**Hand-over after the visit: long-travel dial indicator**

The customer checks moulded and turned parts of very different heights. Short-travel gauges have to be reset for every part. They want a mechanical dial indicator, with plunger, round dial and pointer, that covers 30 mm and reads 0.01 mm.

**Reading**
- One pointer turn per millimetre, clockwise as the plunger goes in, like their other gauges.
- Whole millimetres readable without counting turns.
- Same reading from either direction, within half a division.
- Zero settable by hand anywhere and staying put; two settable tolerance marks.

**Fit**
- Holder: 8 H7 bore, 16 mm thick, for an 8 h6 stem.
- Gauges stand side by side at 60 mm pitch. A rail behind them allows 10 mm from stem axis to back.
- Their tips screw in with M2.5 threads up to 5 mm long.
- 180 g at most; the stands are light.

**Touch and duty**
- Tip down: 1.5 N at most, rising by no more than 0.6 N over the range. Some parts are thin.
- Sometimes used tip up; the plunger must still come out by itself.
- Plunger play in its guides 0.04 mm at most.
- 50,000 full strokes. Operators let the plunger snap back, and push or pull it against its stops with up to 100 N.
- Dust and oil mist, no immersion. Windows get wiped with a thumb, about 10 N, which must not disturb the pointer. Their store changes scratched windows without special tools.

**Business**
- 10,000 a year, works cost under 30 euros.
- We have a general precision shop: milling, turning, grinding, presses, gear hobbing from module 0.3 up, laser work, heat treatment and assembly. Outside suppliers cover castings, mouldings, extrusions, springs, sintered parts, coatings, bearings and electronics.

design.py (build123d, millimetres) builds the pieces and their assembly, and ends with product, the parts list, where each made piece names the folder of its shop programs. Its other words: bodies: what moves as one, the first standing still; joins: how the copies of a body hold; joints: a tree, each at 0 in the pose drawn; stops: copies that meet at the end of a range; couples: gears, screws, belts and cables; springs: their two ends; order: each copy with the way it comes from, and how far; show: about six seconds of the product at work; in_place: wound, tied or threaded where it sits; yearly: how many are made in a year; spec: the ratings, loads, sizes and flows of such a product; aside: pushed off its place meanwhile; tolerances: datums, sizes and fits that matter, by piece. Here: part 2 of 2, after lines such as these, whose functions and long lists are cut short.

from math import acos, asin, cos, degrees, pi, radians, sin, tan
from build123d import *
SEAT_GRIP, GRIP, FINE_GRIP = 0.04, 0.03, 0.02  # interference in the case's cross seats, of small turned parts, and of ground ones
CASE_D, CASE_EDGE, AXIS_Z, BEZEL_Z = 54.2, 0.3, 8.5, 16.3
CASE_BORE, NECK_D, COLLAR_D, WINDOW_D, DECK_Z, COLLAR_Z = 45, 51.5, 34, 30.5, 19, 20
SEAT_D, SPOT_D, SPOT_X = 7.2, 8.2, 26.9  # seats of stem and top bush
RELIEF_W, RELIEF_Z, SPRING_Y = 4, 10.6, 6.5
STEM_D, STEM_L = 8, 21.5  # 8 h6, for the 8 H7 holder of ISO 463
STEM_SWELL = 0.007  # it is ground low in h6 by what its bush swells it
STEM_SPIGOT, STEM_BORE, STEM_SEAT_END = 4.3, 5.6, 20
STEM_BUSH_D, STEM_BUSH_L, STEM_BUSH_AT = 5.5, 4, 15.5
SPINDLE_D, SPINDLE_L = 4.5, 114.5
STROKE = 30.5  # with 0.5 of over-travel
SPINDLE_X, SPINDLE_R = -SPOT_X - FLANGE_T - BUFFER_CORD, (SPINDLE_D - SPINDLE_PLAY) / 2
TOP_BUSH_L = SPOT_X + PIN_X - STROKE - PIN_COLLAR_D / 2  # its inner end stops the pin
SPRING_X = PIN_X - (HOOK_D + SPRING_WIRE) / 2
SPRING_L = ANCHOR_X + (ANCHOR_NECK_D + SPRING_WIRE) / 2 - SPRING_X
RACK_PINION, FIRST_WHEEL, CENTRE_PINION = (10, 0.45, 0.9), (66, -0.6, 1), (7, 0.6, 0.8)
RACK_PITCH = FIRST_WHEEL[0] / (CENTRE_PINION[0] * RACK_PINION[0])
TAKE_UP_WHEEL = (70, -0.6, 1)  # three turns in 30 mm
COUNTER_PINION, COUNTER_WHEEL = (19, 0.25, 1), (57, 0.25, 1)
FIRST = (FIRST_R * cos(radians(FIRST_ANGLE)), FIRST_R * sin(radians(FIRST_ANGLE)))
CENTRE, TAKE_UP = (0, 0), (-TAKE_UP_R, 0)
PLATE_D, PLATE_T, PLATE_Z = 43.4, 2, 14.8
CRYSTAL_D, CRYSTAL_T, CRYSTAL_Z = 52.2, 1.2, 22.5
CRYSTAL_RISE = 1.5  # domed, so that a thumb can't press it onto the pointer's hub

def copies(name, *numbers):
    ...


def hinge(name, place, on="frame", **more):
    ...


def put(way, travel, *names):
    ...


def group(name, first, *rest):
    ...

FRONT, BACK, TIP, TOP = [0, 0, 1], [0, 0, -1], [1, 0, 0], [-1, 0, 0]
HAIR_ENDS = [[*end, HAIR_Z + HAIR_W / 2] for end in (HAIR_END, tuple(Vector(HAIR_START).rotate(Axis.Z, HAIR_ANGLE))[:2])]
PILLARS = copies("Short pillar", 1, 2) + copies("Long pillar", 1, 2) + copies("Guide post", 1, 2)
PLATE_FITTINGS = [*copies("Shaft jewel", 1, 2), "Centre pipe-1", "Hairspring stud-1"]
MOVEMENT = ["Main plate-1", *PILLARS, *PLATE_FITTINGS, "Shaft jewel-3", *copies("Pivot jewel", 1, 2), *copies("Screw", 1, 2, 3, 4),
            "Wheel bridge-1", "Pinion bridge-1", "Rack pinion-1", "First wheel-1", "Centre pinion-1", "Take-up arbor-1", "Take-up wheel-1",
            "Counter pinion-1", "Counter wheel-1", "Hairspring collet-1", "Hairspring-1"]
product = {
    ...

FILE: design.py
    "joins": [
        *[[name, "Case-1", "press"] for name in ("Stem-1", "Top bush-1", "Spring anchor-1")],
        *[[name, "Main plate-1", "press"] for name in PLATE_FITTINGS],
        *[[name, "Main plate-1", "stake"] for name in PILLARS],
        *[[name, "Wheel bridge-1", "press"] for name in copies("Pivot jewel", 1, 2)],
        ["Shaft jewel-3", "Pinion bridge-1", "press"],
        ["Stem bush-1", "Stem-1", "press"],
        ["Contact point-1", "Ball-1", "stake"],
        ["First wheel-1", "Rack pinion-1", "press"],
        ["Take-up wheel-1", "Take-up arbor-1", "press"],
        ["Counter pinion-1", "Take-up arbor-1", "press"],
        ["Hairspring-1", "Hairspring stud-1", "solder"],  # its inner leg is staked in the collet, which turns with the counter wheel
        ["Hairspring collet-1", "Counter wheel-1", "press"],
        ["Counter dial-1", "Case-1", "glue"],
        ["Hand collet-1", "Counter hand-1", "stake"],
        ["Hand collet-1", "Counter wheel-1", "press"],
        ["Pointer hub-1", "Pointer-1", "stake"],
        ["Pointer hub-1", "Centre pinion-1", "press"],
        ["Crystal-1", "Bezel-1", "glue"],
    ],

    "joints": [
        {"name": "plunge", "type": "slide", "on": "frame", "moves": "spindle", "at": [0, 0, AXIS_Z], "axis": TOP, "range": [0, STROKE]},
        hinge("first arbor", FIRST), hinge("pointer", CENTRE), hinge("take-up", TAKE_UP), hinge("counter", CENTRE),
        hinge("bezel", CENTRE, holds_by=["Bezel clip-1", "Bezel-1"]),  # the wave washer brakes it too
        hinge("low limit", CENTRE, "bezel", holds_by=["Limit marker-1", "Bezel-1"]),
        hinge("high limit", CENTRE, "bezel", holds_by=["Limit marker-2", "Bezel-1"]),
    ],
    "stops": [
        {"joint": "plunge", "at": 0, "between": ["Buffer ring-1", "Top bush-1"]},
        {"joint": "plunge", "at": STROKE, "between": ["Guide pin-1", "Top bush-1"]},
    ],
    "couples": [
        {"follows": "first arbor", "drive": "plunge", "ratio": 360 / (RACK_PITCH * RACK_PINION[0]), "between": ["Rack pinion-1", "Spindle-1"]},
        {"follows": "pointer", "drive": "first arbor", "ratio": -FIRST_WHEEL[0] / CENTRE_PINION[0], "between": ["Centre pinion-1", "First wheel-1"]},
        {"follows": "take-up", "drive": "pointer", "ratio": -CENTRE_PINION[0] / TAKE_UP_WHEEL[0], "between": ["Take-up wheel-1", "Centre pinion-1"]},
        {"follows": "counter", "drive": "take-up", "ratio": -COUNTER_PINION[0] / COUNTER_WHEEL[0], "between": ["Counter wheel-1", "Counter pinion-1"]},
    ],
    "springs": [
        {"copy": "Return spring-1", "from": ["spindle", [SPRING_X, SPRING_Y, AXIS_Z]], "to": ["frame", [SPRING_X + SPRING_L, SPRING_Y, AXIS_Z]]},
        {"copy": "Hairspring-1", "from": ["frame", HAIR_ENDS[0]], "to": ["counter", HAIR_ENDS[1]]},
    ],

    "order": [  # guide pin, top cap and all screws inside take threadlocker
        {"put": ["Case-1"]},
        group("stem", "Stem-1", put(TOP, 26, "Stem bush-1")),
        put(TIP, 6, "@stem"), put(TOP, 6, "Top bush-1"), put(BACK, 14, "Spring anchor-1"),  # then both bushes are reamed in line
        group("first arbor", "Rack pinion-1", put(FRONT, 8, "First wheel-1")),
        group("take-up", "Take-up arbor-1", put(BACK, 4, "Take-up wheel-1")),
        group("hairspring", "Hairspring collet-1", put(BACK, 3, "Hairspring-1")),
        group("counter", "Counter wheel-1", put(BACK, 3, "@hairspring")),
        group("wheel bridge", "Wheel bridge-1", put(FRONT, 3, *copies("Pivot jewel", 1, 2))),
        group("pinion bridge", "Pinion bridge-1", put(FRONT, 3, "Shaft jewel-3")),
        group("movement", "Main plate-1", put(FRONT, 3, *PLATE_FITTINGS), put(BACK, 3, *PILLARS),
              put(BACK, 20, "Centre pinion-1"), put(BACK, 20, "@first arbor"), put(BACK, 20, "@take-up"),
              put(BACK, 10, "@wheel bridge"), put(BACK, 5, "@pinion bridge"), put(BACK, 12, *copies("Screw", 1, 2, 3, 4)),
              put(FRONT, 7, "Counter pinion-1"),  # pressed on against an anvil behind its arbor
              put(FRONT, 7, "@counter")),
        put(BACK, 25, "@movement"),
        {**put(TIP, 80, "Spindle-1"), "aside": dict.fromkeys(MOVEMENT, [0, (PLATE_D - CASE_BORE) / 2, 0])},
        {"put": ["Guide pin-1"], "path": [[0, 3, 0], [0, 0, -10]]},  # screwed in with the spindle's hole turned to the open back
        put(FRONT, 10, *copies("Screw", 5, 6)),  # after the hairspring is wound and the pinion slid into the rack
        group("point", "Contact point-1", put(TIP, 4, "Ball-1")),
        put(TIP, 6, "@point"), put(TOP, 3, "Buffer ring-1"), put(TOP, 6, "Top cap-1"),
        put(BACK, 10, "Return spring-1"),  # hooked on the anchor, then stretched over the pin
        {"put": ["Slotted guide-1"], "path": [[2, 2, 0], [0, 0, -10]]},
        put(BACK, 13, *copies("Guide screw", 1, 2)),
        put(FRONT, 5, "Counter dial-1"),
        {"put": ["Bezel clip-1"], "in_place": "opened"},
        put(FRONT, 6, "Wave washer-1"), put(FRONT, 4, "Scale ring-1"),
        group("counter hand", "Hand collet-1", put(FRONT, 2, "Counter hand-1")),
        put(FRONT, 5, "@counter hand"),
        group("pointer", "Pointer hub-1", put(BACK, 2, "Pointer-1")),
        put(FRONT, 3, "@pointer"),
        group("bezel", "Bezel-1", put(FRONT, 4, "Crystal-1"),
              put(FRONT, 3, "Limit marker-1"), put(FRONT, 3, "Limit marker-2")),  # each is worked under the lip, one end first
        put(FRONT, 9, "@bezel"),
        put(BACK, 3, "Back cover-1"), put(BACK, 7, *copies("Cover screw", 1, 2, 3, 4)),
    ],
    "show": [
        {"move": {"plunge": 0.15}, "seconds": 0.5},
        {"move": {"bezel": -54}, "seconds": 0.7},
        {"move": {"low limit": -15, "high limit": 15}, "seconds": 0.6},
        {"move": {"plunge": 1.15}, "seconds": 1.2},
        {"move": {"plunge": 30.15}, "seconds": 2},
        {"move": {"plunge": 0.15}, "seconds": 1.5},
    ],

    "tolerances": {  # the spindle's play, the grip of stem and bushes, and the stem's 8 h6
        "Spindle": {"features": [{"at": [SPINDLE_R, 0, SPINDLE_L / 2], "size": "h7"}]},
        "Stem": {"features": [{"at": [(STEM_D - STEM_SWELL) / 2, 0, STEM_L / 2], "size": [-0.002, 0.002]},
                              {"at": [(SEAT_D + SEAT_GRIP) / 2, 0, -STEM_SPIGOT / 2], "size": "h7"}]},
        "Stem bush": {"features": [{"at": [(STEM_BUSH_D + GRIP) / 2, 0, STEM_BUSH_L / 2], "size": "h7"},
                                   {"at": [SPINDLE_D / 2, 0, STEM_BUSH_L / 2], "size": "H6"}]},
        "Top bush": {"features": [{"at": [(SEAT_D + SEAT_GRIP) / 2, 0, TOP_BUSH_L / 2], "size": "h7"},
                                  {"at": [SPINDLE_D / 2, 0, TOP_BUSH_L / 2], "size": "H6"}]},
    },
    "spec": {
        "work": [{"drive": "plunge", "by": "finger", "out": "pointer", "travel": 30 * 360},
                 {"drive": "plunge", "by": "finger", "out": "counter", "travel": 360}],
        "loads": [{"joint": "plunge", "newtons": 100},  # a hand on the spindle, against its stops
                  {"on": "Crystal-1", "newtons": 10, "way": BACK, "at": [0, 0, CRYSTAL_Z + CRYSTAL_RISE + CRYSTAL_T]}],  # a thumb that wipes it
        "mates": [["Spindle-1", "M2.5"]],
    },
}
